**Background**

A rental firm hires out small electric workboats and underwater survey craft to harbours, divers and film crews. It needs an underwater thruster, bolted under the hull or frame. Hirers run it through weed and sand, touch bottom with it and reverse it at full power, often with swimmers near.

**Goals**

- 300 N of static thrust ahead from 3 kW at 48 V, at 4,000 rpm; it must also run astern.
- No blade tips in the open, and no oil that could leak into the water.
- IP68 at 50 m depth in salt water.
- Depot staff can take out and replace the turning and wearing parts with hand tools, without opening the electrics.
- It withstands a sideways knock of 1,000 N at its lowest point.

**Constraints**

- Volume: 300 a year.
- At most 150 mm wide and 170 mm long, hanging no more than 175 mm below the hull's mounting face. At most 4.5 kg without cables.
- The hull's pad is flat, 75 mm wide and 100 mm long. Six M8 bolts come down through it, in two rows across the hull. The rows are 68 mm apart fore and aft; the bolts in a row are 17 mm apart.
- Midway between the rows the hull has a seal for a 50 mm cylinder. The seal grips it from 10 to 30 mm above the mounting face. There is 50 mm of height above that face, and all cables leave through this opening.
- The firm keeps its 48 V three-phase controllers. They need three position signals at 5 V and a winding temperature signal. Cables are 2 m long.
- The maker is a small machine shop that also winds motors. Its press takes no sheet thinner than 0.35 mm.

The designer's answer:

**What the brief turns into**

3 kW at 4,000 rpm (419 rad/s) is at most 7.2 N m. I rate the motor at 6.4 N m, 2.7 kW at the rotor, and 12 N m for short peaks. I size the structure for 330 N of thrust, a tenth over the target. At 50 m the water presses with 0.5 MPa. The knock, 1,000 N at 158 mm below the mounting face, gives 158 N m at the bolts, far more than the thrust's 330 N × 86 mm = 28 N m.

**Motor in the hub or in the rim**

An open 150 mm propeller on a hub motor needs the least power, ideally 0.9 kW for 300 N. But its tips are exposed and run at 31 m/s, and a dry motor's shaft needs a moving seal. Nor does it fit: at the magnetic shear I use here, 11 kPa, a 70 mm hub with a 28 mm gap radius needs 6.4 / (2π × 0.028² × 10,800) = 0.12 m of core. End turns, bearings, seal and propeller then take it past 170 mm. A gearbox would shorten it, but brings oil.

So the duct is the motor. A magnet ring carries the blades inward, and the stator is sealed in resin around it. There is no shaft, gear, oil or moving seal. The bore is 86 mm, for which 300 N ideally takes 1.1 kW. I estimate 2.0 kW at the blades.

**A motor in a thin ring**

The stator has 24 slots and the rotor 20 poles. Ten poles would double the iron behind teeth and magnets: the duct grows from 135 to 146 mm and gains over 0.5 kg. The price of 20 poles is 667 Hz in the iron, so the core is 100 stamped sheets of 0.35 mm, the thinnest the press takes.

Each tooth carries 10 turns of 1.25 mm wire. Two coils in series make a pair, and four pairs in parallel a phase. At 4.5 mWb of flux linkage (an estimate) and 70 A rms, torque is 1.5 × 10 × 0.0045 × 99 = 6.7 N m, before the timing error of the position sensors. Each pair carries 17.5 A at 14 A/mm². Its 2 m of wire is 28 mΩ, so twelve pairs lose about 100 W cold. That needs water on both sides; the winding's temperature at full load must be measured against class F's 155 °C.

Laser-cut copper rings join the coils, with die-cut polyester spacers between them. Three Hall latches on a curved board read the magnets' ends.

The water gap is 0.6 mm a side, between the rotor's resin and a 0.7 mm glass-epoxy liner. Bearing and seat play take 0.09 mm of it.

**Bearings that run on sea water**

The journals are 107 and 105 mm, and rub at 22 m/s. A plastic ring would move 0.00011 × 107 × 20 = 0.24 mm on the diameter over 20 K, against 0.1 mm of play. I buy sintered silicon carbide rings and runners instead, which bear short contact in water.

Thrust ahead lands on the inlet bearing. Its face, less the grooves, is about 1,800 mm², so 330 N is 0.18 MPa. The lands are tapered both ways to build a water film in either direction. Twelve grooves feed them; with the play they are 0.55 mm deep, so grit that passes them also passes the 0.6 mm motor gap while the rotor runs centred.

**Propeller and carrier**

The five blades and their band are one injection moulding in glass-filled PBT. Separate blades would need five loaded joints in a band under 3 mm thick. The blades end 6.5 mm from the axis, with no hub for weed to wind on.

The band slides into a turned 316 carrier and is held by five M4 screws. Thrust ahead pulls it off its stop, 66 N a screw. Screws, key pin and carrier are all 316, because no anode reaches the rotor. Turned phenolic combs space the magnets on a turned steel back iron; glass tape and epoxy close them in.

**Housing and hull joint**

Milling housing and socket from one block would start with 135 × 154 × 104 mm, 5.8 kg of aluminium. I turn the housing from 6061 tube, mill the socket, and weld them. Welding pulls the tube out of round, so every seat is cut afterwards in one set-up, then the pair is powder coated.

Under the knock, the worst M8 bolt takes 158,000 × 51 / (2 × (17² + 34² + 51²)) = 1.0 kN, tipping about the socket's edge. At the weld the lever is 130 mm: 130 N m / 68 mm = 1.9 kN over about 50 × 2.5 mm, or 15 MPa.

Turned, hard-anodised flanges at each end hold the liner and the bearing rings. A polished stainless sleeve gives the hull seal its 50 mm face. A zinc anode sits underneath.

**Nozzle rings**

Both are turned from acetal, which doesn't corrode and takes knocks. Six M3 screws hold each. Tightened to 0.15 N m they clamp with about 230 N each, 1,380 N in all, against 330 N of thrust. The inlet is a bell, the outlet a straight bore inside a rounded tail.

**Cables and water**

Three 14 mm phase cables and one 12 mm signal cable rise through the stem. Their sheaths stand 32 mm deep in polyurethane, which bends with them and takes their pull. Epoxy fills the housing under vacuum, so there is no void for 0.5 MPa to crush. Inside, each phase runs through a crimp splice and a 6 mm² lead to its ring.

**Assembly and service**

The wound core slides in from the front onto a shoulder, with a pin in its notch. Sensor board, leads, flanges and liner follow, then both resins. The rotor is built and balanced apart.

For service, six screws free the inlet ring; the bearing ring and rotor then come out forwards. The 107 mm journal won't pass the 106.4 mm liner, so the rotor can't go in backwards.

**Check**

The model that follows doesn't yet have the blade guard or any change to cable exit and liner; its release waits for the guard, the tests below and the firm's answers.

- Thrust 300 N ahead: estimated 330 N without the guard, but only about 270 N with one of plain flat bars, which would miss it; to be tested in a tank with the guard.
- 3 kW, 48 V, 4,000 rpm: 2.7 kW at the rotor leaves 0.3 kW for losses; to be tested.
- Astern: met; the outlet bearing's lands are tapered both ways too, and take 330 N at 0.22 MPa. But the outlet's inner edge, rounded by only 1 mm, is a poor inlet, so thrust will be lower. Reversing at full power is to be tested on blades and key pin.
- Blade tips and oil: met; the band encloses the outer tips, and there is no oil. But the 86 mm bore has no guard, so a hand or a rope can still reach the blades: missed for swimmers near it. A barred guard must close both ends, within the 170 − 154 = 16 mm of length still free; the blades lie 50 mm inside the inlet's end and 72 mm inside the outlet's, where ISO 13857 allows slots up to 8 mm wide. Hair and thin line still pass these. Flat bars 1.5 mm thick at that gap lose about 2.4 × (1.5 / 8)^(4/3) = 0.26 of the jet's velocity head at the outlet, and 0.10 in the wider mouth of the inlet. At the same power that leaves 330 / 1.36^(2/3) = 270 N. Bars that lose less and still stand a knock must be worked out. They will catch weed, so they must also be tried in weed.
- IP68 at 50 m, salt water: to be tested.
- Width 135 of 150 mm, length 27 + 104 + 23 = 154 mm (nominally 150) of 170 mm, hang 158 of 175 mm: met.
- Mass: 3.5 kg nominal; my sum of the pieces is nearer 3.8 kg. Met either way, with 4.5 − 3.8 = 0.7 kg left for the guard.
- 300 a year: not shown; the shop's hours for each pod must be worked out, and a moulder found for the propeller.
- Knock: met by calculation at bolts (1.0 kN; an A4-70 M8 yields at about 16 kN) and weld (15 MPa; welded 6061 yields at about 105 MPa); the housing wall, the anode's screws and the brittle bearing rings are to be tested.
- Pad, bolts and seal: met. The socket is 68 × 91 mm on the 75 × 100 mm pad, its M8 rows are 68 mm apart at 17 mm pitch, and the stem is 45 mm high, with steel up to 38 mm, past the seal's 30 mm.
- Height above the face: met for the stem, missed for the cables: 50 − 45 = 5 mm can't turn a 14 mm cable. May they rise higher in the hull, or must an exit be worked out that turns them within the 50 mm and still passes up through the seal?
- Controller signals: to be tested; the board's latches and the thermistor are not drawn. Cables: to be cut 2 m long; only their first 50 mm or so above the stem is drawn.
- Service with hand tools: met for the rotor as a unit, the propeller, the fixed bearing rings, the nozzle rings and the anode. The rotor needs a guide against the magnets' pull, and its bonded runners are changed with it. Missed for the liner, which is bonded and potted in. A replaceable sleeve inside it would widen the magnetic gap and cost torque; will the firm exchange the whole stator instead?

Weak spots still open: the potted stator can't be repaired. The pod must not run dry, since water cools it and carries its bearings; can the firm's controllers cut out when the load drops? The bearing faces touch at low speed, and the film of about 5 µm at full thrust is unproven. Sand far coarser than this film gets in, so wear must be measured in sandy water before release. The acetal will creep under its screws, so these are thread-locked and need checking at service; if tests show the clamp falling towards the 330 N of thrust, metal sleeves must carry the screw heads.

design.py (build123d, millimetres) builds the pieces and their assembly, and ends with product, the parts list, where each made piece names the folder of its shop programs. Its other words: bodies: what moves as one, the first standing still; joins: how the copies of a body hold; joints: a tree, each at 0 in the pose drawn; cables: drawn only; order: each copy with the way it comes from, and how far; show: about six seconds of the product at work; stands: false if it is held, hung or bolted down; mounted: what a wall, door or bench holds; in_place: wound, tied or threaded where it sits; yearly: how many are made in a year; spec: the ratings, loads, sizes and flows of such a product; drives: what moves each axis. Part 1 of 2:

FILE: design.py
"""Hubless rim-driven thruster pod, 3 kW, 48 V: the duct is the motor."""
import functools
import math

from build123d import *


# Pieces lie about the duct's axis, Y; water enters at -Y. Angles count from +X, anticlockwise seen from the inlet.
# Profiles are (radius, y). What stands at both ends is drawn at the outlet end and turned round for the inlet end.

FRONT, REAR, UP, DOWN = (0, -1, 0), (0, 1, 0), (0, 0, 1), (0, 0, -1)

# ---- Duct
DUCT_R = 135 / 2
BORE_R = 86 / 2
FACE_Y = 52  # where the nozzle rings seat
SEAM = 0.2  # the housing ends this short of them
LEAD = 0.5  # lead-in chamfers
BREAK = 0.3  # broken edges
BOND = 0.05  # glue line, a side

# ---- Nozzle rings
INLET_L, INLET_LAND = 27, 4
NOSE_R, NOSE_AT = 4, 58.5
OUTLET_L = 23
TAIL_R, TAIL_AT, EXIT_R = 16, 48.5, 1  # the outlet's end
LIP_R, LIP_Y = 45.4, 43.5  # the lip that covers the rotor's end
SPIGOT_Y, SPIGOT_PLAY = 49.4, 0.2  # it centres in the bearing ring; play a side, since acetal grows more than its seat
RING_SCREW_R = 61
RING_SCREW_STEP = 54
RING_SCREW_ANGLES = [side + step for side in (0, 180) for step in (-RING_SCREW_STEP, 0, RING_SCREW_STEP)]
RING_CBORE_D = 6.5
RING_GRIP, RING_SCREW_L, RING_TAP_L = 8, 16, 10  # locked, and tightened to 0.15 N m only: 15 MPa on the acetal
RELIEF_Y, RELIEF_L = 63, 4  # opens the outlet's counterbores where their wall would end in a feather edge

# ---- Socket and stem
STEM_Y = -3
MOUNT_Z = 86  # the face that meets the hull
SOCKET_R, SOCKET_W, SOCKET_CORNER, SOCKET_EDGE = 45.5, 68, 10, 1
MOUNT_PITCH, MOUNT_ROWS, MOUNT_TAP_L, MOUNT_MOUTH = 17, 68, 12, 9.5
MOUNT_HOLES = [(i * MOUNT_PITCH, STEM_Y + j * MOUNT_ROWS / 2) for j in (-1, 1) for i in (-1, 0, 1)]
STEM_R, STEM_H, CAP_H = 25, 45, 7
FOOT_BLEND = 1.5  # the dressed weld round the socket
WELD_PREP = 2.5  # a J-groove round the socket's foot, which the weld fills
STEM_WALL, STEM_SEAT_L, CAP_SPIGOT_L, CAP_BORE_R = 1, 8, 4, 22.4
CAP_RIM, RESIN_SINK, MENISCUS = 1, 0.7, 2  # the resin stands just under the cap's rim, and climbs each cable
THROAT_R = 23
WAY_W, WAY_CORNER, WAY_TOP = 26, 6.5, 74  # the leads' way to both ends of the winding
WAY_Y, WINDOWS_Y = (-31.5, 25.5), [(-33, -10), (0, 35)]  # in the socket; in the housing, for the signal lead and for the phases
SOCKET_PIN_X, SOCKET_PIN_Y, SOCKET_PIN_IN = MOUNT_PITCH / 2, -39, 6  # sets the socket for welding; between two hull bolts, clear of the weld
SOCKET_PIN_Z = math.sqrt(DUCT_R**2 - SOCKET_PIN_X**2)
STEM_TOP = MOUNT_Z + STEM_H
STEM_FOOT = MOUNT_Z - STEM_SEAT_L
CAP_Z = STEM_TOP - CAP_H
BADGE_L, BADGE_H, BADGE_T, BADGE_Z, BADGE_SCREWS = 46, 12.5, 1.5, 74.5, 32
BADGE_PLAY, BADGE_SCREW_L, BADGE_TAP_L = 0.25, 6, 5.5

# ---- Anode on the underside
ANODE_L, ANODE_W, ANODE_T, ANODE_EDGE = 98, 16, 5, 1.5
ANODE_Z, ANODE_FLAT_W = -67, 24  # its bare flat on the housing
ANODE_SCREW_Y, ANODE_SCREW_L = 41.5, 14
AXIS_Z = ANODE_T - ANODE_Z

# ---- Cables: three phases and one for signals
POWER_D, SIGNAL_D = 14, 12
CABLE_AT, CABLE_ANGLE, POWER_STEP = 12.5, -75, 103  # the signal cable's place; one phase stands opposite it, the others a step to each side
POWER_STUB, SIGNAL_STUB = 50, 56
POWER_LEAN, SIGNAL_LEAN, STUB_GATHER = (3.5, -1.5), (2, -1), 0.94
SHEATH_Z = 98  # the polyurethane sheaths end here, roughened, 32 deep in the stem's resin
SPLICE_D, SPLICE_BORE, SPLICE_L = 10.5, 7.5, 14  # takes the 16 mm2 core and its 6 mm2 lead side by side
BOOT_T, BOOT_LAP, BOOT_NOSE = 1, 10, 2.5  # adhesive-lined heat-shrink over each splice, from the sheath to the lead
PHASE_LEAD_D, SIGNAL_LEAD_D = 4, 3
LEAD_BEND, LEAD_KNEE_Z, LEAD_HEEL_Y = 12, 72, 24  # a phase lead's bends: under its splice, and onto its tab

# ---- Stator: 24 slots, tooth coils in star
SLOTS = 24
SLOT_STEP = 360 / SLOTS
CORE_R, YOKE_R, TOOTH_R = 64, 61, 54
TOOTH_W, SHOE_T, SLOT_MOUTH, SLOT_CORNER = 5.6, 0.9, 3, 0.3
LAMINATION_T, LAMINATIONS = 0.35, 100  # the shop's thinnest
CORE_L = LAMINATION_T * LAMINATIONS
CORE_FRONT = -22
CORE_REAR = CORE_FRONT + CORE_L
CORE_STOP_R, CORE_STOP_L = 63.2, 2.5
NOTCH_W, NOTCH_DEPTH, CORE_PIN_Y, CORE_PIN_IN, CORE_PIN_L = 3.1, 1.2, -5, 1, 10  # a pin in the housing and a notch behind the top tooth clock the core to the windows
COIL_IN, COIL_OUT, COIL_W, END_TURN = 55, 60.6, 3.9, 4.5
PAIR_ANGLES = [SLOT_STEP * (1 + 2 * phase) for phase in range(3)]  # the first tooth of U, V and W; each repeats every quarter turn
TURNS, WIRE_D, TAIL_AT_R, TAIL_PROUD = 10, 1.25, 59.9, 0.8
BUS_IN, BUS_OUT, BUS_T = 54.8, 58.4, 1.2
SPACER_IN, SPACER_OUT, SPACER_T = 54.3, 59.1, 0.8  # one insulates each ring from what lies ahead of it; the tails centre them
LUG_W, LUG_HOLE, PHASE_LUGS, STAR_LUGS = 4, 1.5, 4, 12
STAR_Y, *BUS_Y = [CORE_REAR + END_TURN + SPACER_T + k * (BUS_T + SPACER_T) for k in range(4)]  # the star point, then phases U, V, W
TAB_W, TAB_BEND, TAB_Z, TAB_END = 5, 1.2, 60, 34  # each phase ring's terminal is bent back over the stack, 1.6 clear of the other rings
TAB_X = [-8, 0, 8]  # U, V, W side by side under the rear window; a lead is lap-soldered on each, over 6 mm
LINER_PLAY = 0.1  # a side, to the teeth; the flanges centre the liner, and the resin fills the play
LINER_R, LINER_T, LINER_Y = TOOTH_R - LINER_PLAY, 0.7, 36.8
BOARD_IN, BOARD_OUT, BOARD_T, BOARD_SPAN = 54.4, 63.6, 0.8, 135
BOARD_Y = CORE_FRONT - END_TURN
HALL_AT, PADS_AT, PADS_ANGLE, PARTS_H = 56.6, 62.1, 90, 1.3
BOARD_PIN_D, BOARD_PIN_L, BOARD_PIN_IN, BOARD_PIN_AT = 1.5, 12, 5, 61.7  # two dowels in the core hold the board to the teeth
BOARD_PIN_ANGLES = [90 + side * 2 * SLOT_STEP for side in (-1, 1)]
BOARD_HOLE_D, BOARD_SLOT_L, CORE_HOLE_D = 1.6, 2.2, 1.55

# ---- End flanges and bearings
FLANGE_R, FLANGE_Y = 65, 36
COLLAR_R, COLLAR_Y, LINER_STOP_Y = 55.5, 29.5, 37  # the liner is bonded 7 long, ten times its wall, into a collar with a shoulder
SEAT_R, SEAT_Y = 57, 38
RUNNER_Y, ROTOR_Y, RUNNER_IN = 39, 48, 46.2  # a runner's inner end, its thrust face, and the bore under that
INLET_JOURNAL_R, OUTLET_JOURNAL_R = 53.5, 52.5  # the inlet's takes the thrust ahead; it won't pass the liner, so the rotor can't be put in backwards
JOURNAL_PLAY, END_PLAY, SEAT_PLAY = 0.05, 0.2, 0.04  # a side
BEARING_IN, BEARING_BACK = 46.3, FACE_Y - 0.1
GROOVES, GROOVE_W, GROOVE_DEPTH = 12, 3, 0.5  # grit that passes them also passes the motor's gap
RAMP_L, RAMP_DEPTH = 8, 0.015  # tapered lands: from each groove the thrust face rises both ways, and builds a water wedge
STOP_PIN_Y, STOP_PIN_PROUD = 48, 1.1  # a pin in the flange, in sight, keeps the bearing ring from turning
STOP_SLOT_W, STOP_SLOT_DEPTH = 3.4, 1.3

# ---- Rotor: 20 poles, north and south in turn
CARRIER_R, IRON_R, MAGNET_R, WRAP_R, RESIN_R = 47, 49.6, 51.9, 52.2, 52.6
CARRIER_Y, CARRIER_EDGE = 45, 0.2
BAND_STOP_R, BAND_STOP_L = 44, 2
POLES, MAGNET_ARC, MAGNET_L = 20, 15, 38
IRON_FRONT = CORE_REAR - MAGNET_L - 0.3
COMB_R, COMB_T, FINGER_W, FINGER_L = 51.2, 2, 2.4, 4  # a comb at each end spaces the magnets
SHOULDER_R = 48  # the rear comb stops on it
RIB_R, RIB_L = 50, 7  # takes the propeller's screws and key pin, behind the resin; the rotor is balanced on it
RESIN_FRONT = -34
KEY_ANGLE, KEY_PLAY = 108, 0.2
HALL_STEP = 4 * SLOT_STEP  # two thirds of an electrical turn, so the latches stand in the order U, W, V
HALL_ANGLE = PAIR_ANGLES[2] - SLOT_STEP / 2  # the middle latch. Each faces a slot between two phases: it switches where these commutate, and their end turns' fields nearly cancel there

# ---- Propeller
BLADES = 5
BAND_FRONT, BAND_REAR = -41, 39
BAND_R, BAND_PLAY = 45.9, 0.15  # outside, at the front; the carrier centres it there, and on its taper from the screws back
DRAFT = math.tan(math.radians(0.55))
BAND_WAIST = 2  # the bore narrows to here from the front, and the rear core reaches in under each blade
BAND_SCREW_Y, BAND_SCREW_AT = 22, 42.6
BAND_SCREW_L, BAND_HOLE_D = 8, 6.3  # the hole lets in the cutter that countersinks it from behind
RIB_FRONT, RIB_REAR = BAND_SCREW_Y - RIB_L / 2, BAND_SCREW_Y + RIB_L / 2
BLADE_EDGE, ROOT_FLARE, ROOT_RUN = 0.45, 2.2, 1.1
# radius; leading edge: angle, y; trailing edge: angle, y; camber; thickness. 4 degrees stay open between blades for the mould
BLADE_ROWS = [
    (43.4, 11, -23.5, -48, 0.5, 3.2, 4.0),
    (35, 13, -24.5, -49, 0, 3.2, 3.7),
    (27, 18, -27, -49, -1, 2.8, 3.3),
    (19, 20, -28, -48, -1, 2.0, 2.8),
    (12, 13, -25, -49, -0.5, 1.2, 2.2),
    (8.5, 1, -19.5, -46, -2.5, 0.5, 1.7),
    (6.5, -14, -13.5, -35, -7, 0.1, 1.1),
]
BLADE_STATIONS = [0, 0.07, 0.16, 0.3, 0.5, 0.75, *(1 + k / 3 for k in range(16))]  # counted in rows

# ---- Standard holes: thread: (pitch, clearance hole)
THREADS = {3: (0.5, 3.4), 4: (0.7, 4.5), 8: (1.25, 9)}
PIN_D, PIN_L = 3, 8  # ISO 8745, in drilled holes
CSK_D = 9  # ISO 10642 M4
DRILL_POINT = 140


def polar(r, angle, y=0.0):
    return Vector(r * math.cos(math.radians(angle)), y, r * math.sin(math.radians(angle)))


def about_duct(angle):
    return Rot(0, -angle, 0)


def across(y):
    """The plane across the duct at y, seen from the inlet."""
    return Plane.XZ.offset(-y)


def facing(origin, normal):
    """A face to drill into: holes go in against the normal."""
    return Plane(origin, z_dir=normal)


def profile(*corners):
    """A lathe profile; a corner is (radius, y) or (radius, y, chamfer)."""
    with BuildSketch(mode=Mode.PRIVATE) as sketch:
        Polygon(*(c[:2] for c in corners), align=None)
        for r, y, size in (c for c in corners if len(c) > 2):
            chamfer(sketch.vertices().sort_by_distance((r, y, 0))[0], size)
    return sketch.sketch


def band(r0, r1, y0, y1):
    return profile((r0, y0), (r1, y0), (r1, y1), (r0, y1))


def tap_drill(d):
    return round(d - THREADS[d][0] + 0.01, 1)


def drill_depth(d, tapped):
    return tapped + 2 * THREADS[d][0]


def drilled(d, depth, thread=0, tapped=0, mouth=0):
    """A blind hole going down from z = 0, with the drill's point."""
    steps = [(mouth / 2, 0), (thread / 2, (thread - mouth) / 2)] if mouth else [((thread or d) / 2, 0)]
    steps += [(thread / 2, -tapped), (d / 2, -tapped)] if thread else []
    with BuildPart(mode=Mode.PRIVATE) as hole:
        with BuildSketch(Plane.XZ):
            Polygon((0, 0), *steps, (d / 2, -depth), (0, -depth - d / 2 / math.tan(math.radians(DRILL_POINT / 2))), align=None)
        revolve(axis=Axis.Z)
    return hole.part


def tapped_hole(d, tapped, mouth=0):
    return drilled(tap_drill(d), drill_depth(d, tapped), d, tapped, mouth)


def way(span):
    with BuildSketch(mode=Mode.PRIVATE) as sketch:
        with Locations((0, sum(span) / 2)):
            RectangleRounded(WAY_W, span[1] - span[0], WAY_CORNER)
    return sketch.sketch


def anode_flat():
    with BuildSketch(mode=Mode.PRIVATE) as sketch:
        RectangleRounded(ANODE_FLAT_W, ANODE_L + 2, WAY_CORNER)
    return sketch.sketch


def on_stem(r, angle):
    return r * math.cos(math.radians(angle)), STEM_Y + r * math.sin(math.radians(angle))


SIGNAL_PLACE = on_stem(CABLE_AT, CABLE_ANGLE)
POWER_PLACES = [on_stem(CABLE_AT, CABLE_ANGLE + 180 + k * POWER_STEP) for k in (-1, 0, 1)]
BADGE_FLOOR = BADGE_T - SOCKET_W / 2
BADGE_HOLES = [STEM_Y + side * BADGE_SCREWS / 2 for side in (-1, 1)]
BAND_SCREW_ANGLES = [k * 360 / BLADES for k in range(BLADES)]


# ---------------------------------------------------------------- housing, socket and stem
def make_housing():
    end, bore = FACE_Y - SEAM, CORE_R + BOND
    with BuildPart() as housing:
        revolve(profile((FLANGE_R, -end, LEAD), (DUCT_R, -end, BREAK), (DUCT_R, end, BREAK), (FLANGE_R, end, LEAD), (FLANGE_R, FLANGE_Y),
                        (bore, FLANGE_Y, BREAK), (bore, -FLANGE_Y, BREAK), (FLANGE_R, -FLANGE_Y)), Axis.Y)
        revolve(band(CORE_STOP_R, bore, CORE_REAR, CORE_REAR + CORE_STOP_L), Axis.Y)
        for span in WINDOWS_Y:
            extrude(way(span), DUCT_R + 1, dir=(0, 0, 1), mode=Mode.SUBTRACT)
        with Locations((SOCKET_PIN_X, SOCKET_PIN_Y, DUCT_R), (0, CORE_PIN_Y, DUCT_R)):
            Hole(PIN_D / 2, DUCT_R - CORE_R)
        extrude(Plane.XY.offset(ANODE_Z) * anode_flat(), 1, dir=DOWN, mode=Mode.SUBTRACT)
        with Locations(*(facing((0, side * ANODE_SCREW_Y, ANODE_Z), (0, 0, -1)) for side in (-1, 1))):
            Hole(THREADS[4][1] / 2, DUCT_R - CORE_R)
    return housing.part


def socket_outline():
    with BuildSketch(mode=Mode.PRIVATE) as outline:
        with Locations((0, STEM_Y)):
            Circle(SOCKET_R)
            Rectangle(SOCKET_W, 3 * SOCKET_R, mode=Mode.INTERSECT)
        fillet(outline.vertices(), SOCKET_CORNER)
    return outline.sketch


@functools.cache
def socket_block():
    """The socket's outline, with the saddle that sits on the housing."""
    with BuildPart(mode=Mode.PRIVATE) as block:
        extrude(socket_outline(), MOUNT_Z, dir=(0, 0, 1))
        Cylinder(DUCT_R, 4 * SOCKET_R, rotation=(90, 0, 0), mode=Mode.SUBTRACT)
    return block.part


def socket_foot():
    return socket_block().faces().sort_by(Axis.Z)[0].outer_wire()


@functools.cache
def grooved_block():
    with BuildPart(mode=Mode.PRIVATE) as block:
        add(socket_block())
        for edge in socket_foot().edges():
            with BuildSketch(Plane(edge @ 0, x_dir=(edge % 0).cross(Vector(DOWN)).cross(edge % 0), z_dir=edge % 0)):
                Circle(WELD_PREP)
            sweep(path=edge, mode=Mode.SUBTRACT)
    return block.part


def make_socket():
    with BuildPart() as socket:
        add(grooved_block())
        fillet(socket.edges().group_by(Axis.Z)[-1], SOCKET_EDGE)
        with Locations((0, STEM_Y, MOUNT_Z)):
            CounterBoreHole(THROAT_R, STEM_R + BOND, STEM_SEAT_L)
            CounterSinkHole(THROAT_R, STEM_R + BOND + BREAK, counter_sink_angle=90)
        extrude(way(WAY_Y), WAY_TOP, dir=(0, 0, 1), mode=Mode.SUBTRACT)
        with Locations(*((x, y, MOUNT_Z) for x, y in MOUNT_HOLES)):
            add(tapped_hole(8, MOUNT_TAP_L, MOUNT_MOUTH), mode=Mode.SUBTRACT)
        with Locations(facing((SOCKET_PIN_X, SOCKET_PIN_Y, SOCKET_PIN_Z - 1), (0, 0, -1))):
            add(drilled(PIN_D, SOCKET_PIN_IN + 2), mode=Mode.SUBTRACT)
        with BuildSketch(Plane.YZ.offset(BADGE_FLOOR)):
            with Locations((STEM_Y, BADGE_Z)):
                SlotOverall(BADGE_L + 2 * BADGE_PLAY, BADGE_H + 2 * BADGE_PLAY)
        extrude(amount=-BADGE_T, mode=Mode.SUBTRACT)
        with Locations(*(facing((BADGE_FLOOR, y, BADGE_Z), (-1, 0, 0)) for y in BADGE_HOLES)):
            add(tapped_hole(3, BADGE_TAP_L), mode=Mode.SUBTRACT)
    return socket.part


def make_socket_weld():
    """The bead fills the groove round the socket's foot, and is dressed to a blend."""
    with BuildPart(mode=Mode.PRIVATE) as joined:
        Cylinder(DUCT_R, 4 * SOCKET_R, rotation=(90, 0, 0))
        extrude(socket_outline(), MOUNT_Z, dir=(0, 0, 1))
    with BuildPart() as bead:
        add(joined.part)
        fillet([e for e in bead.edges() if (p := e @ 0.5).Z > BORE_R and abs(p.Y) < FACE_Y and abs(math.hypot(p.X, p.Z) - DUCT_R) < 0.01], FOOT_BLEND)
        Cylinder(DUCT_R, 4 * SOCKET_R, rotation=(90, 0, 0), mode=Mode.SUBTRACT)
        add(grooved_block(), mode=Mode.SUBTRACT)
    return bead.part


def make_stem_sleeve():
    length, bore = CAP_Z - STEM_FOOT, STEM_R - STEM_WALL
    with BuildPart() as sleeve:
        revolve(Plane.XZ * profile((bore, 0, BREAK), (STEM_R, 0, BREAK), (STEM_R, length), (bore, length, BREAK)), Axis.Z)
    return sleeve.part


def make_stem_cap():
    """The black rim that dams the stem's resin."""
    spigot, flare = STEM_R - STEM_WALL - BOND, STEM_R - CAP_RIM - CAP_BORE_R
    with BuildPart() as cap:
        revolve(Plane.XZ * profile((CAP_BORE_R, -CAP_SPIGOT_L), (spigot, -CAP_SPIGOT_L, LEAD), (spigot, 0), (STEM_R, 0), (STEM_R, CAP_H, BREAK), (CAP_BORE_R, CAP_H, flare)), Axis.Z)
    return cap.part


def make_badge():
    with BuildPart() as badge:
        with BuildSketch():
            SlotOverall(BADGE_L, BADGE_H)
            with GridLocations(BADGE_SCREWS, 0, 2, 1):
                Circle(THREADS[3][1] / 2, mode=Mode.SUBTRACT)
        extrude(amount=BADGE_T)
    return badge.part


def make_anode():
    with BuildPart() as anode:
        with BuildSketch():
            SlotOverall(ANODE_L, ANODE_W, rotation=90)
        extrude(amount=ANODE_T)
        chamfer(anode.edges().group_by(Axis.Z)[-1], ANODE_EDGE)
        with Locations(*((0, side * ANODE_SCREW_Y, ANODE_T) for side in (-1, 1))):
            CounterSinkHole(THREADS[4][1] / 2, CSK_D / 2, counter_sink_angle=90)
    return anode.part


def make_end_flange():
    rim, lap, lip = FLANGE_R - BOND, LINER_R + BOND, LINER_R - LINER_T
    with BuildPart() as flange:
        revolve(profile((lap, COLLAR_Y, BREAK), (COLLAR_R, COLLAR_Y), (COLLAR_R, FLANGE_Y), (rim, FLANGE_Y, BREAK), (rim, FACE_Y, BREAK), (SEAT_R, FACE_Y, LEAD), (SEAT_R, SEAT_Y),
                        (lip, SEAT_Y, BREAK), (lip, LINER_STOP_Y), (lap, LINER_STOP_Y)), Axis.Y)
        with Locations(*(facing(polar(RING_SCREW_R, a, FACE_Y), (0, 1, 0)) for a in RING_SCREW_ANGLES)):
            add(tapped_hole(3, RING_TAP_L), mode=Mode.SUBTRACT)
        with Locations(facing((0, ANODE_SCREW_Y, -rim), (0, 0, -1))):
            Hole(4 / 2, rim - TOOTH_R)
        with Locations((0, STOP_PIN_Y, rim)):
            Hole(PIN_D / 2, rim - TOOTH_R)
    return flange.part


# ---------------------------------------------------------------- nozzle rings and bearings
def blend(start, centre, radius):
    """Where an arc that leaves start along the duct meets the round of that centre and radius."""
    side = math.copysign(1, start[0] - centre[0])
    turn = 2 * math.atan((abs(start[0] - centre[0]) - radius) / (centre[1] - start[1]))
    return centre[0] + side * radius * math.cos(turn), centre[1] + radius * math.sin(turn)


def nozzle_ring(flow_side):
    """The spigot, lip and screw holes that both rings share, under the profile that the water sees."""
    spigot = BEARING_IN - SPIGOT_PLAY
    with BuildPart() as ring:
        revolve(flow_side, Axis.Y)
        chamfer(ring.edges().group_by(Axis.Y)[0].sort_by(SortBy.LENGTH)[-1], BREAK)
        revolve(profile((BORE_R, LIP_Y, LEAD), (LIP_R, LIP_Y, LEAD), (LIP_R, SPIGOT_Y - spigot + LIP_R), (spigot, SPIGOT_Y), (spigot, FACE_Y), (BORE_R, FACE_Y)), Axis.Y)
        with Locations(*(facing(polar(RING_SCREW_R, a, FACE_Y + INLET_L), (0, 1, 0)) for a in RING_SCREW_ANGLES)):
            CounterBoreHole(THREADS[3][1] / 2, RING_CBORE_D / 2, INLET_L - RING_GRIP)
    return ring.part


def make_inlet_ring():
    nose, land, throat = (NOSE_AT, FACE_Y + INLET_L - NOSE_R), (DUCT_R, FACE_Y + INLET_LAND), (BORE_R, FACE_Y)
    outer, inner = blend(land, nose, NOSE_R), blend(throat, nose, NOSE_R)
    with BuildSketch() as bell:
        with BuildLine():
            Polyline(throat, (DUCT_R, FACE_Y), land)
            TangentArc(land, outer, tangent=(0, 1))
            ThreePointArc(outer, (NOSE_AT, FACE_Y + INLET_L), inner)
            TangentArc(throat, inner, tangent=(0, 1))
        make_face()
    return nozzle_ring(bell.sketch)


def relief(angle):
    with BuildSketch(across(RELIEF_Y), mode=Mode.PRIVATE) as slot:
        with PolarLocations(RING_SCREW_R + RELIEF_L / 2, 1, angle):
            SlotCenterToCenter(RELIEF_L, RING_CBORE_D)
    return slot.sketch


def make_outlet_ring():
    end = FACE_Y + OUTLET_L
    shoulder = blend((DUCT_R, FACE_Y + 1), (TAIL_AT, end - TAIL_R), TAIL_R)
    with BuildSketch() as tail:
        with BuildLine():
            Polyline((BORE_R, end - EXIT_R), (BORE_R, FACE_Y), (DUCT_R, FACE_Y), (DUCT_R, FACE_Y + 1))
            TangentArc((DUCT_R, FACE_Y + 1), shoulder, tangent=(0, 1))
            TangentArc((TAIL_AT, end), shoulder, tangent=(1, 0))
            Line((TAIL_AT, end), (BORE_R + EXIT_R, end))
            TangentArc((BORE_R + EXIT_R, end), (BORE_R, end - EXIT_R), tangent=(-1, 0))
        make_face()
    with BuildPart() as ring:
        add(nozzle_ring(tail.sketch))
        extrude([relief(a).face() for a in RING_SCREW_ANGLES], OUTLET_L, dir=REAR, mode=Mode.SUBTRACT)
    return ring.part


def bearing_ring(journal):
    """Sintered silicon carbide, ground and lapped. At 4000 rpm the tapered lands carry 330 N on 5 um of water, and a journal carries
    its half of the weight and of the magnets' pull on 7 um (35 N), or on 5 um with every play on one side (65 N)."""
    rim, bore, thrust = SEAT_R - SEAT_PLAY, journal + JOURNAL_PLAY, ROTOR_Y + END_PLAY
    reach, run = bore + GROOVE_DEPTH, GROOVE_W / 2 + RAMP_L
    with BuildPart(mode=Mode.PRIVATE) as ramps:
        with BuildSketch():
            Polygon((-run, thrust - 1), (run, thrust - 1), (run, thrust), (GROOVE_W / 2, thrust + RAMP_DEPTH), (-GROOVE_W / 2, thrust + RAMP_DEPTH), (-run, thrust), align=None)
        extrude(amount=SEAT_R)
        revolve(band(BORE_R, journal - BREAK, SEAT_Y, FACE_Y), Axis.Y, mode=Mode.INTERSECT)
    with BuildPart() as ring:
        revolve(profile((bore, SEAT_Y, LEAD), (rim, SEAT_Y, LEAD), (rim, BEARING_BACK, BREAK), (BEARING_IN, BEARING_BACK, BREAK), (BEARING_IN, thrust), (bore, thrust)), Axis.Y)
        with Locations(*(about_duct((k + 0.5) * 360 / GROOVES) for k in range(GROOVES))):
            add(ramps.part, mode=Mode.SUBTRACT)
        with BuildSketch(across(thrust + GROOVE_DEPTH)):  # water grooves along the journal and across the thrust face
            with PolarLocations((reach + BORE_R) / 2, GROOVES, 180 / GROOVES):
                RectangleRounded(reach - BORE_R, GROOVE_W, BREAK)
        extrude(amount=BEARING_BACK - SEAT_Y, mode=Mode.SUBTRACT)
        with BuildSketch(across(FACE_Y)):
            with Locations((0, rim)):
                RectangleRounded(STOP_SLOT_W, 2 * STOP_SLOT_DEPTH, BREAK)
        extrude(amount=FACE_Y - SEAT_Y, mode=Mode.SUBTRACT)
    return ring.part


def make_inlet_bearing_ring():
    return bearing_ring(INLET_JOURNAL_R)


def make_outlet_bearing_ring():
    return bearing_ring(OUTLET_JOURNAL_R)


# ---------------------------------------------------------------- stator
@functools.cache
def slotted_ring():
    with BuildSketch(mode=Mode.PRIVATE) as slots:
        Circle(YOKE_R)
        Circle(TOOTH_R + SHOE_T, mode=Mode.SUBTRACT)
        with PolarLocations(YOKE_R, SLOTS):
            Rectangle(YOKE_R / 2, TOOTH_W, mode=Mode.SUBTRACT)
        fillet(slots.vertices(), SLOT_CORNER)
    with BuildSketch(mode=Mode.PRIVATE) as face:
        Circle(CORE_R)
        Circle(TOOTH_R, mode=Mode.SUBTRACT)
        add(slots.sketch, mode=Mode.SUBTRACT)
        with PolarLocations(TOOTH_R, SLOTS, SLOT_STEP / 2):
            Rectangle(4 * SHOE_T, SLOT_MOUTH, mode=Mode.SUBTRACT)
    return face.sketch


BOARD_PIN_PLACES = [(p.X, p.Z) for p in (polar(BOARD_PIN_AT, a) for a in BOARD_PIN_ANGLES)]


def lamination_face():
    with BuildSketch(mode=Mode.PRIVATE) as face:
        add(slotted_ring())
        with Locations((0, CORE_R)):
            RectangleRounded(NOTCH_W, 2 * NOTCH_DEPTH, SLOT_CORNER, mode=Mode.SUBTRACT)
        with Locations(*BOARD_PIN_PLACES):
            Circle(CORE_HOLE_D / 2, mode=Mode.SUBTRACT)
    return face.sketch


def make_lamination():
    with BuildPart() as lamination:
        extrude(lamination_face(), LAMINATION_T, dir=(0, 0, 1))
    return lamination.part


@functools.cache
def coil_pair(phase):
    """Two neighbouring teeth, wound in one run on slot paper. One tail goes to the phase's ring, the other to the star ring.
    The two teeth are wound opposite ways, and every second pair is reversed: U+ V- W+ U- V+ W-, twice round."""
    middle, root = (CORE_FRONT + CORE_REAR) / 2, CORE_REAR + END_TURN / 2
    with BuildPart(mode=Mode.PRIVATE) as pair:
        for angle, ring in ((0, BUS_Y[phase]), (SLOT_STEP, STAR_Y)):
            with BuildSketch(Plane(polar(COIL_IN, angle, middle), x_dir=(0, 1, 0), z_dir=polar(1, angle))):
                RectangleRounded(CORE_L + 2 * END_TURN, TOOTH_W + 2 * COIL_W, END_TURN)
                Rectangle(CORE_L, TOOTH_W, mode=Mode.SUBTRACT)
            extrude(amount=COIL_OUT - COIL_IN)
            with Locations(facing(polar(TAIL_AT_R, angle, root), (0, 1, 0))):
                Cylinder(WIRE_D / 2, ring + BUS_T + TAIL_PROUD - root, align=(Align.CENTER, Align.CENTER, Align.MIN))
        with Locations(facing(polar(TAIL_AT_R, SLOT_STEP / 2, CORE_FRONT - WIRE_D / 2), polar(1, SLOT_STEP / 2 + 90))):
            Cylinder(WIRE_D / 2, 1.5 * COIL_W)  # the crossover
    return pair.part


def make_coil_pair_u():
    return coil_pair(0)


def make_coil_pair_v():
    return coil_pair(1)


def make_coil_pair_w():
    return coil_pair(2)


def bus_outline(lugs, first, holes=True):
    """A ring with a lug for each of its tails, the first at that angle."""
    with BuildSketch(mode=Mode.PRIVATE) as outline:
        Circle(BUS_OUT)
        Circle(BUS_IN, mode=Mode.SUBTRACT)
        with PolarLocations(TAIL_AT_R - LUG_W / 4, lugs, first):
            SlotCenterToCenter(LUG_W / 2, LUG_W)
        fillet([v for v in outline.vertices() if abs(math.hypot(v.X, v.Y) - BUS_OUT) < 0.001 and abs(v.Y) > 0.001], LEAD)
        if holes:
            with PolarLocations(TAIL_AT_R, lugs, first):
                Circle(LUG_HOLE / 2, mode=Mode.SUBTRACT)
    return outline.sketch


def tab_reach(phase):
    """How far the terminal stands behind its ring."""
    return TAB_END - BUS_Y[phase] - BUS_T


def phase_ring(phase, holes=True):
    root, top = (BUS_IN + BUS_OUT) / 2, TAB_Z + BUS_T
    with BuildPart(mode=Mode.PRIVATE) as ring:
        extrude(bus_outline(PHASE_LUGS, PAIR_ANGLES[phase], holes), BUS_T, dir=(0, 0, 1))
        with BuildSketch(Plane.YZ.offset(TAB_X[phase])) as tab:
            Polygon((root, 0), (TAB_Z, 0), (TAB_Z, -tab_reach(phase)), (top, -tab_reach(phase)), (top, BUS_T), (root, BUS_T), align=None)
            fillet(tab.vertices().sort_by_distance((TAB_Z, 0, 0))[0], TAB_BEND)
            fillet(tab.vertices().sort_by_distance((top, BUS_T, 0))[0], TAB_BEND + BUS_T)
        extrude(amount=TAB_W / 2, both=True)
    return ring.part


def make_phase_ring_u():
    return phase_ring(0)


def make_phase_ring_v():
    return phase_ring(1)


def make_phase_ring_w():
    return phase_ring(2)


def make_star_ring(holes=True):
    with BuildPart() as ring:
        extrude(bus_outline(STAR_LUGS, PAIR_ANGLES[0] + SLOT_STEP, holes), BUS_T, dir=(0, 0, 1))
    return ring.part


def make_ring_spacer():
    with BuildPart() as spacer:
        with BuildSketch():
            Circle(SPACER_OUT)
            Circle(SPACER_IN, mode=Mode.SUBTRACT)
        extrude(amount=SPACER_T)
    return spacer.part


def arc_segment(r0, r1, middle, span):
    with BuildSketch(mode=Mode.PRIVATE) as segment:
        with BuildLine():
            inner, outer = (CenterArc((0, 0), r, middle - span / 2, span) for r in (r0, r1))
            Line(inner @ 0, outer @ 0)
            Line(inner @ 1, outer @ 1)
        make_face()
    return segment.sketch


def board_outline():
    return arc_segment(BOARD_IN, BOARD_OUT, HALL_ANGLE, BOARD_SPAN)


def make_hall_board():
    with BuildPart() as board:
        with BuildSketch():
            add(board_outline())
            with Locations(BOARD_PIN_PLACES[0]):
                Circle(BOARD_HOLE_D / 2, mode=Mode.SUBTRACT)
            with Locations(BOARD_PIN_PLACES[1]):
                SlotOverall(BOARD_SLOT_L, BOARD_HOLE_D, mode=Mode.SUBTRACT)
        extrude(amount=BOARD_T, dir=(0, 0, 1))
    return board.part


def make_bore_liner():
    with BuildPart() as liner:
        revolve(band(LINER_R - LINER_T, LINER_R, -LINER_Y, LINER_Y), Axis.Y)
    return liner.part


def make_splice():
    with BuildPart() as splice:
        Cylinder(SPLICE_D / 2, SPLICE_L, align=(Align.CENTER, Align.CENTER, Align.MAX))
        Hole(SPLICE_BORE / 2)
    return splice.part


def boot_outside():
    """Its outer profile, from the top down; z = 0 is the sheath's end."""
    sheath, barrel, nose = (d / 2 + BOOT_T for d in (POWER_D, SPLICE_D, PHASE_LEAD_D))
    return [(sheath, BOOT_LAP), (sheath, -BOOT_T), (barrel, -2 * BOOT_T), (barrel, -SPLICE_L - BOOT_T), (nose, -SPLICE_L - BOOT_NOSE)]


def make_splice_boot():
    barrel = SPLICE_D / 2 + BOND
    with BuildPart() as boot:
        revolve(Plane.XZ * profile(*boot_outside(), (PHASE_LEAD_D / 2, -SPLICE_L - BOOT_NOSE), (PHASE_LEAD_D / 2, -SPLICE_L), (barrel, -SPLICE_L), (barrel, 0),
                                   (POWER_D / 2, 0), (POWER_D / 2, BOOT_LAP)), Axis.Z)
    return boot.part


COIL_PLACES = [[about_duct(90 * k + angle) for k in range(4)] for angle in PAIR_ANGLES]
STAR_PLACE, *BUS_PLACES = [Location(across(y + BUS_T)) for y in (STAR_Y, *BUS_Y)]
SPACER_PLACES = [Location(across(y)) for y in (STAR_Y, *BUS_Y)]
SPLICE_PLACES = [Pos(x, y, SHEATH_Z) for x, y in POWER_PLACES]
BOARD_PIN_SEATS = [Location(facing((x, CORE_FRONT + BOARD_PIN_IN, z), FRONT)) for x, z in BOARD_PIN_PLACES]


def phase_lead(place, side):
    """From its splice down through the rear window, and along its own tab."""
    level = TAB_Z + BUS_T + PHASE_LEAD_D / 2
    with BuildLine(mode=Mode.PRIVATE) as path:
        FilletPolyline((*place, SHEATH_Z - SPLICE_L), (*place, LEAD_KNEE_Z), (side, LEAD_HEEL_Y, level), (side, TAB_END - LEAD, level), radius=LEAD_BEND)
    return path.wire()


PHASE_LEADS = [phase_lead(place, side) for place, side in zip(POWER_PLACES[::-1], TAB_X)]
SIGNAL_LEAD = Edge.make_spline([Vector(*SIGNAL_PLACE, SHEATH_Z), polar(PADS_AT, PADS_ANGLE, BOARD_Y)], [Vector(DOWN), Vector(0, -1, -1)])


def lead_room(path, d):
    with BuildPart(mode=Mode.PRIVATE) as room:
        with BuildSketch(facing(path @ 0, path % 0)):
            Circle(d / 2)
        sweep(path=path)
    return room.part


def lead_rooms():
    return [*(lead_room(path, PHASE_LEAD_D + 2 * BOND) for path in PHASE_LEADS), lead_room(SIGNAL_LEAD, SIGNAL_LEAD_D + 2 * BOND)]


def make_stator_potting():
    """Epoxy, poured through the stem under vacuum until it stands at the sleeve's foot."""
    bore, behind = CORE_R + BOND, CORE_REAR + CORE_STOP_L
    with BuildPart() as resin:
        with BuildSketch(Plane.XY.offset(SEAT_R)):
            add([way(span) for span in WINDOWS_Y])
        extrude(amount=DUCT_R - SEAT_R + 1)
        Cylinder(DUCT_R, 2 * FACE_Y, rotation=(90, 0, 0), mode=Mode.INTERSECT)
        with BuildPart():
            extrude(way(WAY_Y), WAY_TOP, dir=(0, 0, 1))
            with Locations((0, STEM_Y)):
                Cylinder(THROAT_R, STEM_FOOT, align=(Align.CENTER, Align.CENTER, Align.MIN))
            Cylinder(DUCT_R, 2 * FACE_Y, rotation=(90, 0, 0), mode=Mode.SUBTRACT)
        revolve(profile((LINER_R, -COLLAR_Y), (COLLAR_R, -COLLAR_Y), (COLLAR_R, -FLANGE_Y), (bore, -FLANGE_Y), (bore, CORE_FRONT), (YOKE_R + 1, CORE_FRONT), (YOKE_R + 1, CORE_REAR),
                        (CORE_STOP_R, CORE_REAR), (CORE_STOP_R, behind), (bore, behind), (bore, FLANGE_Y), (COLLAR_R, FLANGE_Y), (COLLAR_R, COLLAR_Y), (LINER_R, COLLAR_Y)), Axis.Y)
        # what it is poured round
        extrude(across(CORE_REAR) * slotted_ring(), CORE_L, dir=(0, -1, 0), mode=Mode.SUBTRACT)
        add([place * coil_pair(phase) for phase in range(3) for place in COIL_PLACES[phase]], mode=Mode.SUBTRACT)
        add([STAR_PLACE * make_star_ring(holes=False), *(place * phase_ring(k, holes=False) for k, place in enumerate(BUS_PLACES))], mode=Mode.SUBTRACT)
        add([place * make_ring_spacer() for place in SPACER_PLACES], mode=Mode.SUBTRACT)
        extrude(across(BOARD_Y) * board_outline(), BOARD_T + PARTS_H, dir=FRONT, mode=Mode.SUBTRACT)  # the board with its parts under silicone
        with Locations(*BOARD_PIN_SEATS):
            Cylinder(BOARD_PIN_D / 2, BOARD_PIN_L, align=(Align.CENTER, Align.CENTER, Align.MIN), mode=Mode.SUBTRACT)
        with Locations((0, CORE_PIN_Y, CORE_R - CORE_PIN_IN)):
            Cylinder(PIN_D / 2, CORE_PIN_L, align=(Align.CENTER, Align.CENTER, Align.MIN), mode=Mode.SUBTRACT)
        add(lead_rooms(), mode=Mode.SUBTRACT)
    return resin.part


def meniscus(d):
    """Where the resin climbs a cable of that diameter."""
    top, foot = (d / 2 + BREAK, MENISCUS), (d / 2 + BREAK + MENISCUS, 0)
    with BuildPart(mode=Mode.PRIVATE) as collar:
        with BuildSketch(Plane.XZ):
            with BuildLine():
                Polyline(foot, (foot[0], -1), (0, -1), (0, MENISCUS), top)
                RadiusArc(top, foot, -1.5 * MENISCUS)
            make_face()
        revolve(axis=Axis.Z)
    return collar.part


def make_stem_potting():
    """Polyurethane, which bonds to the sheaths and bends with them: it seals the cables, and takes their pull off the splices."""
    bore, under_cap, level = STEM_R - STEM_WALL, CAP_Z - CAP_SPIGOT_L, STEM_TOP - RESIN_SINK
    flare = STEM_R - CAP_RIM - CAP_BORE_R
    cables = [(SIGNAL_PLACE, SIGNAL_D), *((place, POWER_D) for place in POWER_PLACES)]
    with BuildPart(mode=Mode.PRIVATE) as boot:
        revolve(Plane.XZ * profile((0, BOOT_LAP), *boot_outside(), (0, -SPLICE_L - BOOT_NOSE)), Axis.Z)
    with BuildPart() as resin:
        revolve(Plane.XZ.offset(-STEM_Y) * profile((0, STEM_FOOT), (bore, STEM_FOOT), (bore, under_cap), (CAP_BORE_R, under_cap), (CAP_BORE_R, STEM_TOP - flare),
                                                   (STEM_R - CAP_RIM - RESIN_SINK, level), (0, level)), Axis((0, STEM_Y, 0), UP))
        for place, d in cables:
            with Locations((*place, level)):
                add(meniscus(d))
        for place, d in cables:
            with Locations((*place, level + MENISCUS)):
                Hole(d / 2, level + MENISCUS - SHEATH_Z)
        add([*(place * boot.part for place in SPLICE_PLACES), *lead_rooms()], mode=Mode.SUBTRACT)
    return resin.part


# ---------------------------------------------------------------- rotor
def band_outside(y):
    return BAND_R - DRAFT * (y - BAND_FRONT)


CARRIER_MOUTH = BAND_R + BAND_PLAY


def make_rotor_carrier():
    # Of one metal with its screws and pin, since no anode reaches the rotor
    seat, shoulder, stop = CARRIER_R - BOND, CORE_REAR + COMB_T, BAND_REAR + BAND_STOP_L
    with BuildPart() as carrier:
        revolve(profile((CARRIER_MOUTH, -CARRIER_Y), (seat, -CARRIER_Y, CARRIER_EDGE), (seat, shoulder), (SHOULDER_R, shoulder), (SHOULDER_R, RIB_FRONT), (RIB_R, RIB_FRONT),
                        (RIB_R, RIB_REAR, BREAK), (seat, RIB_REAR), (seat, CARRIER_Y, CARRIER_EDGE), (CARRIER_MOUTH, CARRIER_Y), (CARRIER_MOUTH, stop), (BAND_STOP_R, stop, BREAK),
                        (BAND_STOP_R, BAND_REAR), *((band_outside(y) + BAND_PLAY, y) for y in (BAND_REAR, RIB_FRONT)), (CARRIER_MOUTH, RIB_FRONT - 1)), Axis.Y)
        with Locations(*(facing(polar(RIB_R, a, BAND_SCREW_Y), polar(1, a)) for a in BAND_SCREW_ANGLES)):
            Hole(4 / 2, RIB_R - BORE_R)
        with Locations(facing(polar(RIB_R, KEY_ANGLE, BAND_SCREW_Y), polar(1, KEY_ANGLE))):
            Hole(PIN_D / 2, RIB_R - BORE_R)
    return carrier.part


def make_back_iron():
    with BuildPart() as iron:
        revolve(profile((CARRIER_R, IRON_FRONT, LEAD), (IRON_R, IRON_FRONT, BREAK), (IRON_R, CORE_REAR, BREAK), (CARRIER_R, CORE_REAR, LEAD)), Axis.Y)
    return iron.part


FINGER_ANGLES = [(k + 0.5) * 360 / POLES for k in range(POLES)]


def make_magnet_comb():
    """Its back lies against the end of the back iron, at y = 0, and its fingers reach over the iron between the magnets."""
    with BuildPart() as comb:
        with BuildSketch(across(0)):
            with PolarLocations(COMB_R, POLES, FINGER_ANGLES[0]):
                Rectangle(2 * FINGER_L, FINGER_W)
        extrude(amount=FINGER_L)
        revolve(band(IRON_R + BOND, COMB_R, -FINGER_L, 0), Axis.Y, mode=Mode.INTERSECT)
        revolve(band(CARRIER_R, COMB_R, 0, COMB_T), Axis.Y)
    return comb.part


def runner(journal):
    """Sintered silicon carbide, ground and lapped. It is bonded on the carrier, and seats on its end."""
    with BuildPart() as ring:
        revolve(profile((CARRIER_R, RUNNER_Y, LEAD), (journal, RUNNER_Y, BREAK), (journal, ROTOR_Y, LEAD), (RUNNER_IN, ROTOR_Y, BREAK), (RUNNER_IN, CARRIER_Y), (CARRIER_R, CARRIER_Y)), Axis.Y)
    return ring.part


def make_inlet_bearing_runner():
    return runner(INLET_JOURNAL_R)


def make_outlet_bearing_runner():
    return runner(OUTLET_JOURNAL_R)


def make_magnet():
    with BuildPart() as magnet:
        extrude(across(CORE_REAR) * arc_segment(IRON_R, MAGNET_R, 0, MAGNET_ARC), MAGNET_L, dir=(0, -1, 0))
    return magnet.part


MAGNET_PLACES = [about_duct(k * 360 / POLES) for k in range(POLES)]
COMB_PLACES = [Pos(0, IRON_FRONT, 0) * Rot(0, 0, 180), Pos(0, CORE_REAR, 0)]


def make_rotor_wrap():
    with BuildPart() as wrap:
        revolve(band(MAGNET_R, WRAP_R, CORE_REAR - MAGNET_L, CORE_REAR), Axis.Y)
    return wrap.part


def make_rotor_potting():
    """Cast under vacuum in a split mould, and left as cast. It shuts in wrap, magnets, combs and iron, and seals on the blasted carrier over 6 mm at each end; no hole lies under it."""
    magnet, seat, front, rear = make_magnet(), CARRIER_R - BOND, IRON_FRONT - COMB_T, CORE_REAR + COMB_T
    with BuildPart() as resin:
        revolve(profile((seat, RESIN_FRONT), (RESIN_R, RESIN_FRONT, 3), (RESIN_R, RIB_FRONT, 1), (SHOULDER_R, RIB_FRONT), (SHOULDER_R, rear), (COMB_R, rear),
                        (COMB_R, CORE_REAR - FINGER_L), (IRON_R, CORE_REAR - FINGER_L), (IRON_R, IRON_FRONT + FINGER_L), (COMB_R, IRON_FRONT + FINGER_L), (COMB_R, front), (seat, front)), Axis.Y)
        add(make_rotor_wrap(), mode=Mode.SUBTRACT)
        add([place * magnet for place in MAGNET_PLACES], mode=Mode.SUBTRACT)
    return resin.part


def blade_row(station):
    """The blade's sizes between two rows, on a smooth curve through all of them."""
    rows = [[2 * a - b for a, b in zip(*BLADE_ROWS[:2])], *BLADE_ROWS, [2 * b - a for a, b in zip(*BLADE_ROWS[-2:])]]
    k = min(int(station), len(BLADE_ROWS) - 2)
    t = station - k
    return [b + t * (c - a + t * (2 * a - 5 * b + 4 * c - d + t * (3 * (b - c) + d - a))) / 2 for a, b, c, d in zip(*rows[k:k + 4])]


def blade_line(station, steps=6):
    """The radius of a section and its camber line, unrolled: (point, direction, half thickness), from the leading edge."""
    r, lead_angle, lead_y, trail_angle, trail_y, camber, thickness = blade_row(station)
    flare = ROOT_FLARE * math.exp((r - BLADE_ROWS[0][0]) / ROOT_RUN)
    nose = Vector(r * math.radians(lead_angle) - BLADE_EDGE, lead_y)
    chord = Vector(r * math.radians(trail_angle) + BLADE_EDGE, trail_y) - nose
    return r, [(nose + chord * u - Vector(0, 4 * camber * u * (1 - u)), (chord - Vector(0, 4 * camber * (1 - 2 * u))).normalized(),
                BLADE_EDGE + flare + (thickness / 2 - BLADE_EDGE) * 4 * u * (1 - u)) for u in (k / steps for k in range(steps + 1))]


def rolled(r, point):
    return polar(r, math.degrees(point.X / r), point.Y)


def blade_section(station):
    r, line = blade_line(station)
    front, back = ([rolled(r, p + Vector(-along.Y, along.X) * half * side) for p, along, half in line] for side in (1, -1))
    nose, tail = (rolled(r, p + along * half * side) for (p, along, half), side in ((line[0], -1), (line[-1], 1)))
    steps = list(range(len(line)))
    return Wire([Edge.make_spline(front, parameters=steps), Edge.make_three_point_arc(front[-1], tail, back[-1]),
                 Edge.make_spline(back[::-1], parameters=steps), Edge.make_three_point_arc(back[0], nose, front[0])])


@functools.cache
def blade():
    """A loft through sections that lie on cylinders, closed at root and tip."""
    skin = Shell.make_loft([blade_section(s) for s in BLADE_STATIONS])
    rims = Wire.combine([e for e in skin.edges() if sum(any(e.is_same(o) for o in f.edges()) for f in skin.faces()) == 1])
    return Solid(Shell([*skin.faces(), *(Face.make_surface(rim) for rim in rims)])).fix()


def core_step():
    """On the unrolled bore, (angle, y): where the mould's rear core reaches in behind a blade."""
    r, line = blade_line(BLADE_STATIONS[0])
    root = [(math.degrees(p.X / r), p.Y) for p, _, _ in line]
    (nose, front), tail = root[0], root[-1][0]
    return [(nose, front - 0.6), *root[1:], (tail, BAND_WAIST + 1), (tail + 360 / BLADES - 2.8, BAND_WAIST + 1), (nose + 4.8, front - 0.6)]


def band_inside(y):
    """The rear core's radius."""
    return BORE_R - DRAFT * (BAND_WAIST - BAND_FRONT) * (BAND_REAR - y) / (BAND_REAR - BAND_WAIST)

@functools.cache
def moulded_propeller():
    # 30% glass; PBT takes up little water
    waist, middle = band_inside(BAND_WAIST), BLADE_ROWS[0][3] + 180 / BLADES
    seam = about_duct(middle + 180 / BLADES - 1)  # between two blades
    with BuildPart(mode=Mode.PRIVATE) as step:
        revolve(seam * profile((band_inside(BAND_FRONT), BAND_FRONT), (BORE_R + 1, BAND_FRONT), (BORE_R + 1, BAND_WAIST), (waist, BAND_WAIST)), Axis.Y)
        with BuildSketch(Plane((0, 0, 0), x_dir=polar(1, middle + 90), z_dir=polar(1, middle))) as behind_blade:
            Polygon(*((waist * math.sin(math.radians(a - middle)), -y) for a, y in core_step()), align=None)
        extrude(behind_blade.sketch, BAND_R, dir=polar(1, middle), mode=Mode.INTERSECT)
    with BuildPart(mode=Mode.PRIVATE) as propeller:
        revolve(seam * profile((BORE_R, BAND_FRONT), (BAND_R, BAND_FRONT), (band_outside(BAND_REAR), BAND_REAR, LEAD), (BORE_R, BAND_REAR), (waist, BAND_WAIST)), Axis.Y)
        with Locations(*(about_duct(a) for a in BAND_SCREW_ANGLES)):
            add(step.part)
            add(blade())
        half = PIN_D / 2 + KEY_PLAY
        with BuildSketch(Plane(polar(BORE_R - 1, KEY_ANGLE), x_dir=(0, 1, 0), z_dir=polar(1, KEY_ANGLE))) as notch:  # clocks it on the key pin
            Polygon((BAND_SCREW_Y - 2 * half, -half), (BAND_REAR + 1, -half - BREAK), (BAND_REAR + 1, half + BREAK), (BAND_SCREW_Y - 2 * half, half), align=None)
            fillet(notch.vertices().group_by(Axis.X)[0], half - LEAD)
        extrude(notch.sketch, BAND_R - BORE_R + 1, dir=polar(1, KEY_ANGLE), mode=Mode.SUBTRACT)
    return propeller.part


def make_propeller():
    with BuildPart() as propeller:
        add(moulded_propeller())
        with Locations(*(facing(polar(BAND_SCREW_AT - 1, a, BAND_SCREW_Y), -polar(1, a)) for a in BAND_SCREW_ANGLES)):
            CounterSinkHole(BAND_HOLE_D / 2, CSK_D / 2 + 1, 5, counter_sink_angle=90)
    return propeller.part


# ---------------------------------------------------------------- standard parts
def screw(head, d, length, key, key_from, key_to):
    """head: its profile, from the axis at its top to the shank."""
    with BuildPart() as part:
        revolve(Plane.XZ * profile(*head, (d / 2, -length, d / 10), (0, -length)), Axis.Z)
        with BuildSketch(Plane.XY.offset(key_from)):
            RegularPolygon(key / 2, 6, major_radius=False)
        extrude(amount=key_to - key_from, mode=Mode.SUBTRACT)
    return part.part


def make_ring_screw():  # ISO 4762 M3
    return screw([(0, 3), (2.75, 3, 0.3), (2.75, 0), (1.5, 0)], 3, RING_SCREW_L, 2.5, 3, 1.4)


def countersunk_screw(length):  # ISO 10642 M4
    return screw([(0, 0), (4.48, 0), (2, -2.48)], 4, length, 2.5, 0, -1.8)


def make_propeller_screw():
    return countersunk_screw(BAND_SCREW_L)


def make_anode_screw():
    return countersunk_screw(ANODE_SCREW_L)


def make_badge_screw():  # ISO 7380 M3
    with BuildPart() as part:
        add(screw([(0, 1.65), (2.85, 1.65), (2.85, 0), (1.5, 0)], 3, BADGE_SCREW_L, 2, 1.65, 0.6))
        with BuildSketch(Plane.XZ):
            with BuildLine():
                RadiusArc((1.25, 1.65), (2.85, 0.3), 3.3)
                Polyline((2.85, 0.3), (3, 0.3), (3, 2), (1.25, 2), (1.25, 1.65))
            make_face()
        revolve(axis=Axis.Z, mode=Mode.SUBTRACT)
    return part.part


def plain_pin(d, length):
    with BuildPart() as pin:
        Cylinder(d / 2, length, align=(Align.CENTER, Align.CENTER, Align.MIN))
        chamfer(pin.edges().filter_by(GeomType.CIRCLE), d / 10)
    return pin.part


def grooved_pin():  # ISO 8745; three grooves swell one half to 3.2
    return plain_pin(PIN_D, PIN_L)


def make_socket_pin():
    return grooved_pin()


def make_core_pin():  # ISO 8739; its grooves grip in the housing's wall, and its plain pilot stands in the core's notch
    return plain_pin(PIN_D, CORE_PIN_L)


def make_key_pin():
    return grooved_pin()


def make_stop_pin():
    return grooved_pin()


def make_board_pin():  # ISO 2338
    return plain_pin(BOARD_PIN_D, BOARD_PIN_L)


if __name__ == "__main__":
    duct = Pos(0, 0, AXIS_Z)
    ends = [duct * Rot(0, 0, 180), duct]  # inlet, outlet
    flange, lamination, magnet, comb, spacer = make_end_flange(), make_lamination(), make_magnet(), make_magnet_comb(), make_ring_spacer()
    splice, boot, board_pin = make_splice(), make_splice_boot(), make_board_pin()
    ring_screw, propeller_screw, anode_screw, badge_screw, stop_pin = make_ring_screw(), make_propeller_screw(), make_anode_screw(), make_badge_screw(), make_stop_pin()

    def on(origin, normal):
        return Location(facing(origin, normal))

    assembly = Compound(children=[
        duct * make_housing(),  # Stator housing-1
        duct * make_socket(),  # Mounting socket-1
        duct * Pos(SOCKET_PIN_X, SOCKET_PIN_Y, SOCKET_PIN_Z + SOCKET_PIN_IN - PIN_L) * make_socket_pin(),  # Socket pin-1
        duct * make_socket_weld(),  # Socket weld-1
        duct * Pos(0, CORE_PIN_Y, CORE_R - CORE_PIN_IN) * make_core_pin(),  # Core pin-1
        duct * Pos(0, STEM_Y, STEM_FOOT) * make_stem_sleeve(),  # Stem sleeve-1
        duct * Pos(0, STEM_Y, CAP_Z) * make_stem_cap(),  # Stem cap-1
        duct * Location(Plane.YZ.offset(-SOCKET_W / 2)) * Pos(STEM_Y, BADGE_Z) * make_badge(),  # Badge-1
        *[duct * on((-SOCKET_W / 2, y, BADGE_Z), (-1, 0, 0)) * badge_screw for y in BADGE_HOLES],  # Badge screw, thread lock
        duct * Pos(0, 0, ANODE_Z) * Rot(0, 180, 0) * make_anode(),  # Anode-1
        *[end * on((0, ANODE_SCREW_Y, -AXIS_Z), (0, 0, -1)) * anode_screw for end in ends],  # Anode screw, thread lock
        *[end * flange for end in ends],  # End flange
        ends[0] * make_inlet_ring(),  # Inlet ring-1
        ends[1] * make_outlet_ring(),  # Outlet ring-1
        *[end * on(polar(RING_SCREW_R, a, FACE_Y + RING_GRIP), (0, 1, 0)) * ring_screw for end in ends for a in RING_SCREW_ANGLES],  # Ring screw, thread lock
        ends[0] * make_inlet_bearing_ring(),  # Inlet bearing ring-1
        ends[1] * make_outlet_bearing_ring(),  # Outlet bearing ring-1
        *[end * Pos(0, STOP_PIN_Y, SEAT_R - STOP_PIN_PROUD) * stop_pin for end in ends],  # Stop pin
        *[duct * Location(across(CORE_REAR - k * LAMINATION_T)) * lamination for k in range(LAMINATIONS)],  # Stator lamination
        *[duct * place * make_coil_pair_u() for place in COIL_PLACES[0]],  # Coil pair U
        *[duct * place * make_coil_pair_v() for place in COIL_PLACES[1]],  # Coil pair V
        *[duct * place * make_coil_pair_w() for place in COIL_PLACES[2]],  # Coil pair W
        *[duct * place * spacer for place in SPACER_PLACES],  # Ring spacer
        duct * STAR_PLACE * make_star_ring(),  # Star ring-1
        duct * BUS_PLACES[0] * make_phase_ring_u(),  # Phase ring U-1
        duct * BUS_PLACES[1] * make_phase_ring_v(),  # Phase ring V-1
        duct * BUS_PLACES[2] * make_phase_ring_w(),  # Phase ring W-1
        *[duct * place * board_pin for place in BOARD_PIN_SEATS],  # Board pin
        duct * Location(across(BOARD_Y)) * make_hall_board(),  # Hall sensor board-1
        duct * make_bore_liner(),  # Bore liner-1
        *[duct * place * splice for place in SPLICE_PLACES],  # Crimp splice
        *[duct * place * boot for place in SPLICE_PLACES],  # Splice boot
        duct * make_stator_potting(),  # Stator potting-1
        duct * make_stem_potting(),  # Stem potting-1
        duct * make_rotor_carrier(),  # Rotor carrier-1
        duct * make_back_iron(),  # Rotor back iron-1
        *[duct * place * comb for place in COMB_PLACES],  # Magnet comb
        *[duct * place * magnet for place in MAGNET_PLACES],  # Rotor magnet
        duct * make_rotor_potting(),  # Rotor potting-1
        duct * make_rotor_wrap(),  # Rotor wrap-1
        ends[0] * make_inlet_bearing_runner(),  # Inlet bearing runner-1
        ends[1] * make_outlet_bearing_runner(),  # Outlet bearing runner-1
        duct * on(polar(BORE_R, KEY_ANGLE, BAND_SCREW_Y), polar(1, KEY_ANGLE)) * make_key_pin(),  # Key pin-1
        duct * make_propeller(),  # Propeller-1
        *[duct * on(polar(BAND_SCREW_AT, a, BAND_SCREW_Y), -polar(1, a)) * propeller_screw for a in BAND_SCREW_ANGLES],  # Propeller screw, thread lock
    ])


def copies(name, count):
    return [f"{name}-{k + 1}" for k in range(count)]


def made(folder, material, finish):
    return {"folder": folder, "material": material, "finish": finish}


def ceramic(what, grams):
    return {"bought": f"sintered silicon carbide {what}, for water, ground and lapped", "material": "silicon carbide ceramic", "finish": "#1c1c1e plastic", "grams": grams}


def cable(d, finish, *points):
    """points: (place, direction), about the duct's axis."""
    return {"d": d, "finish": finish, "through": [["frame", [round(v, 2) for v in Vector(p) + Vector(0, 0, AXIS_Z)], [round(v, 3) for v in Vector(to)]] for p, to in points]}


def along(path):
    return [(path @ (k / 12), path % (k / 12)) for k in range(13)]


def sheathed(place, stub, lean):
    top = (Vector(place) - Vector(0, STEM_Y)) * STUB_GATHER + Vector(0, STEM_Y, STEM_TOP + stub) + Vector(lean)
    return ((*place, SHEATH_Z), UP), ((*place, STEM_TOP), UP), (top, (0.03, -0.01, 1))


def put(names, way, travel):
    return {"put": [names] if isinstance(names, str) else names, "from": [round(v, 4) for v in Vector(way)], "travel": travel}


RPM = 4000  # at 3 kW
ALUMINIUM, STAINLESS = "aluminium 6061-T6", "stainless steel 316"
LAMINATION_NAMES, MAGNET_NAMES = copies("Stator lamination", LAMINATIONS), copies("Rotor magnet", POLES)
COIL_NAMES = [copies(f"Coil pair {phase}", 4) for phase in "UVW"]
RING_NAMES, SPACER_NAMES = ["Star ring-1", *(f"Phase ring {phase}-1" for phase in "UVW")], copies("Ring spacer", 4)
RUNNER_NAMES, SPLICE_NAMES, BOOT_NAMES = ["Inlet bearing runner-1", "Outlet bearing runner-1"], copies("Crimp splice", 3), copies("Splice boot", 3)
PIN = {"bought": f"half-length grooved pin ISO 8745 {PIN_D} x {PIN_L}", "material": STAINLESS, "finish": "stainless steel"}
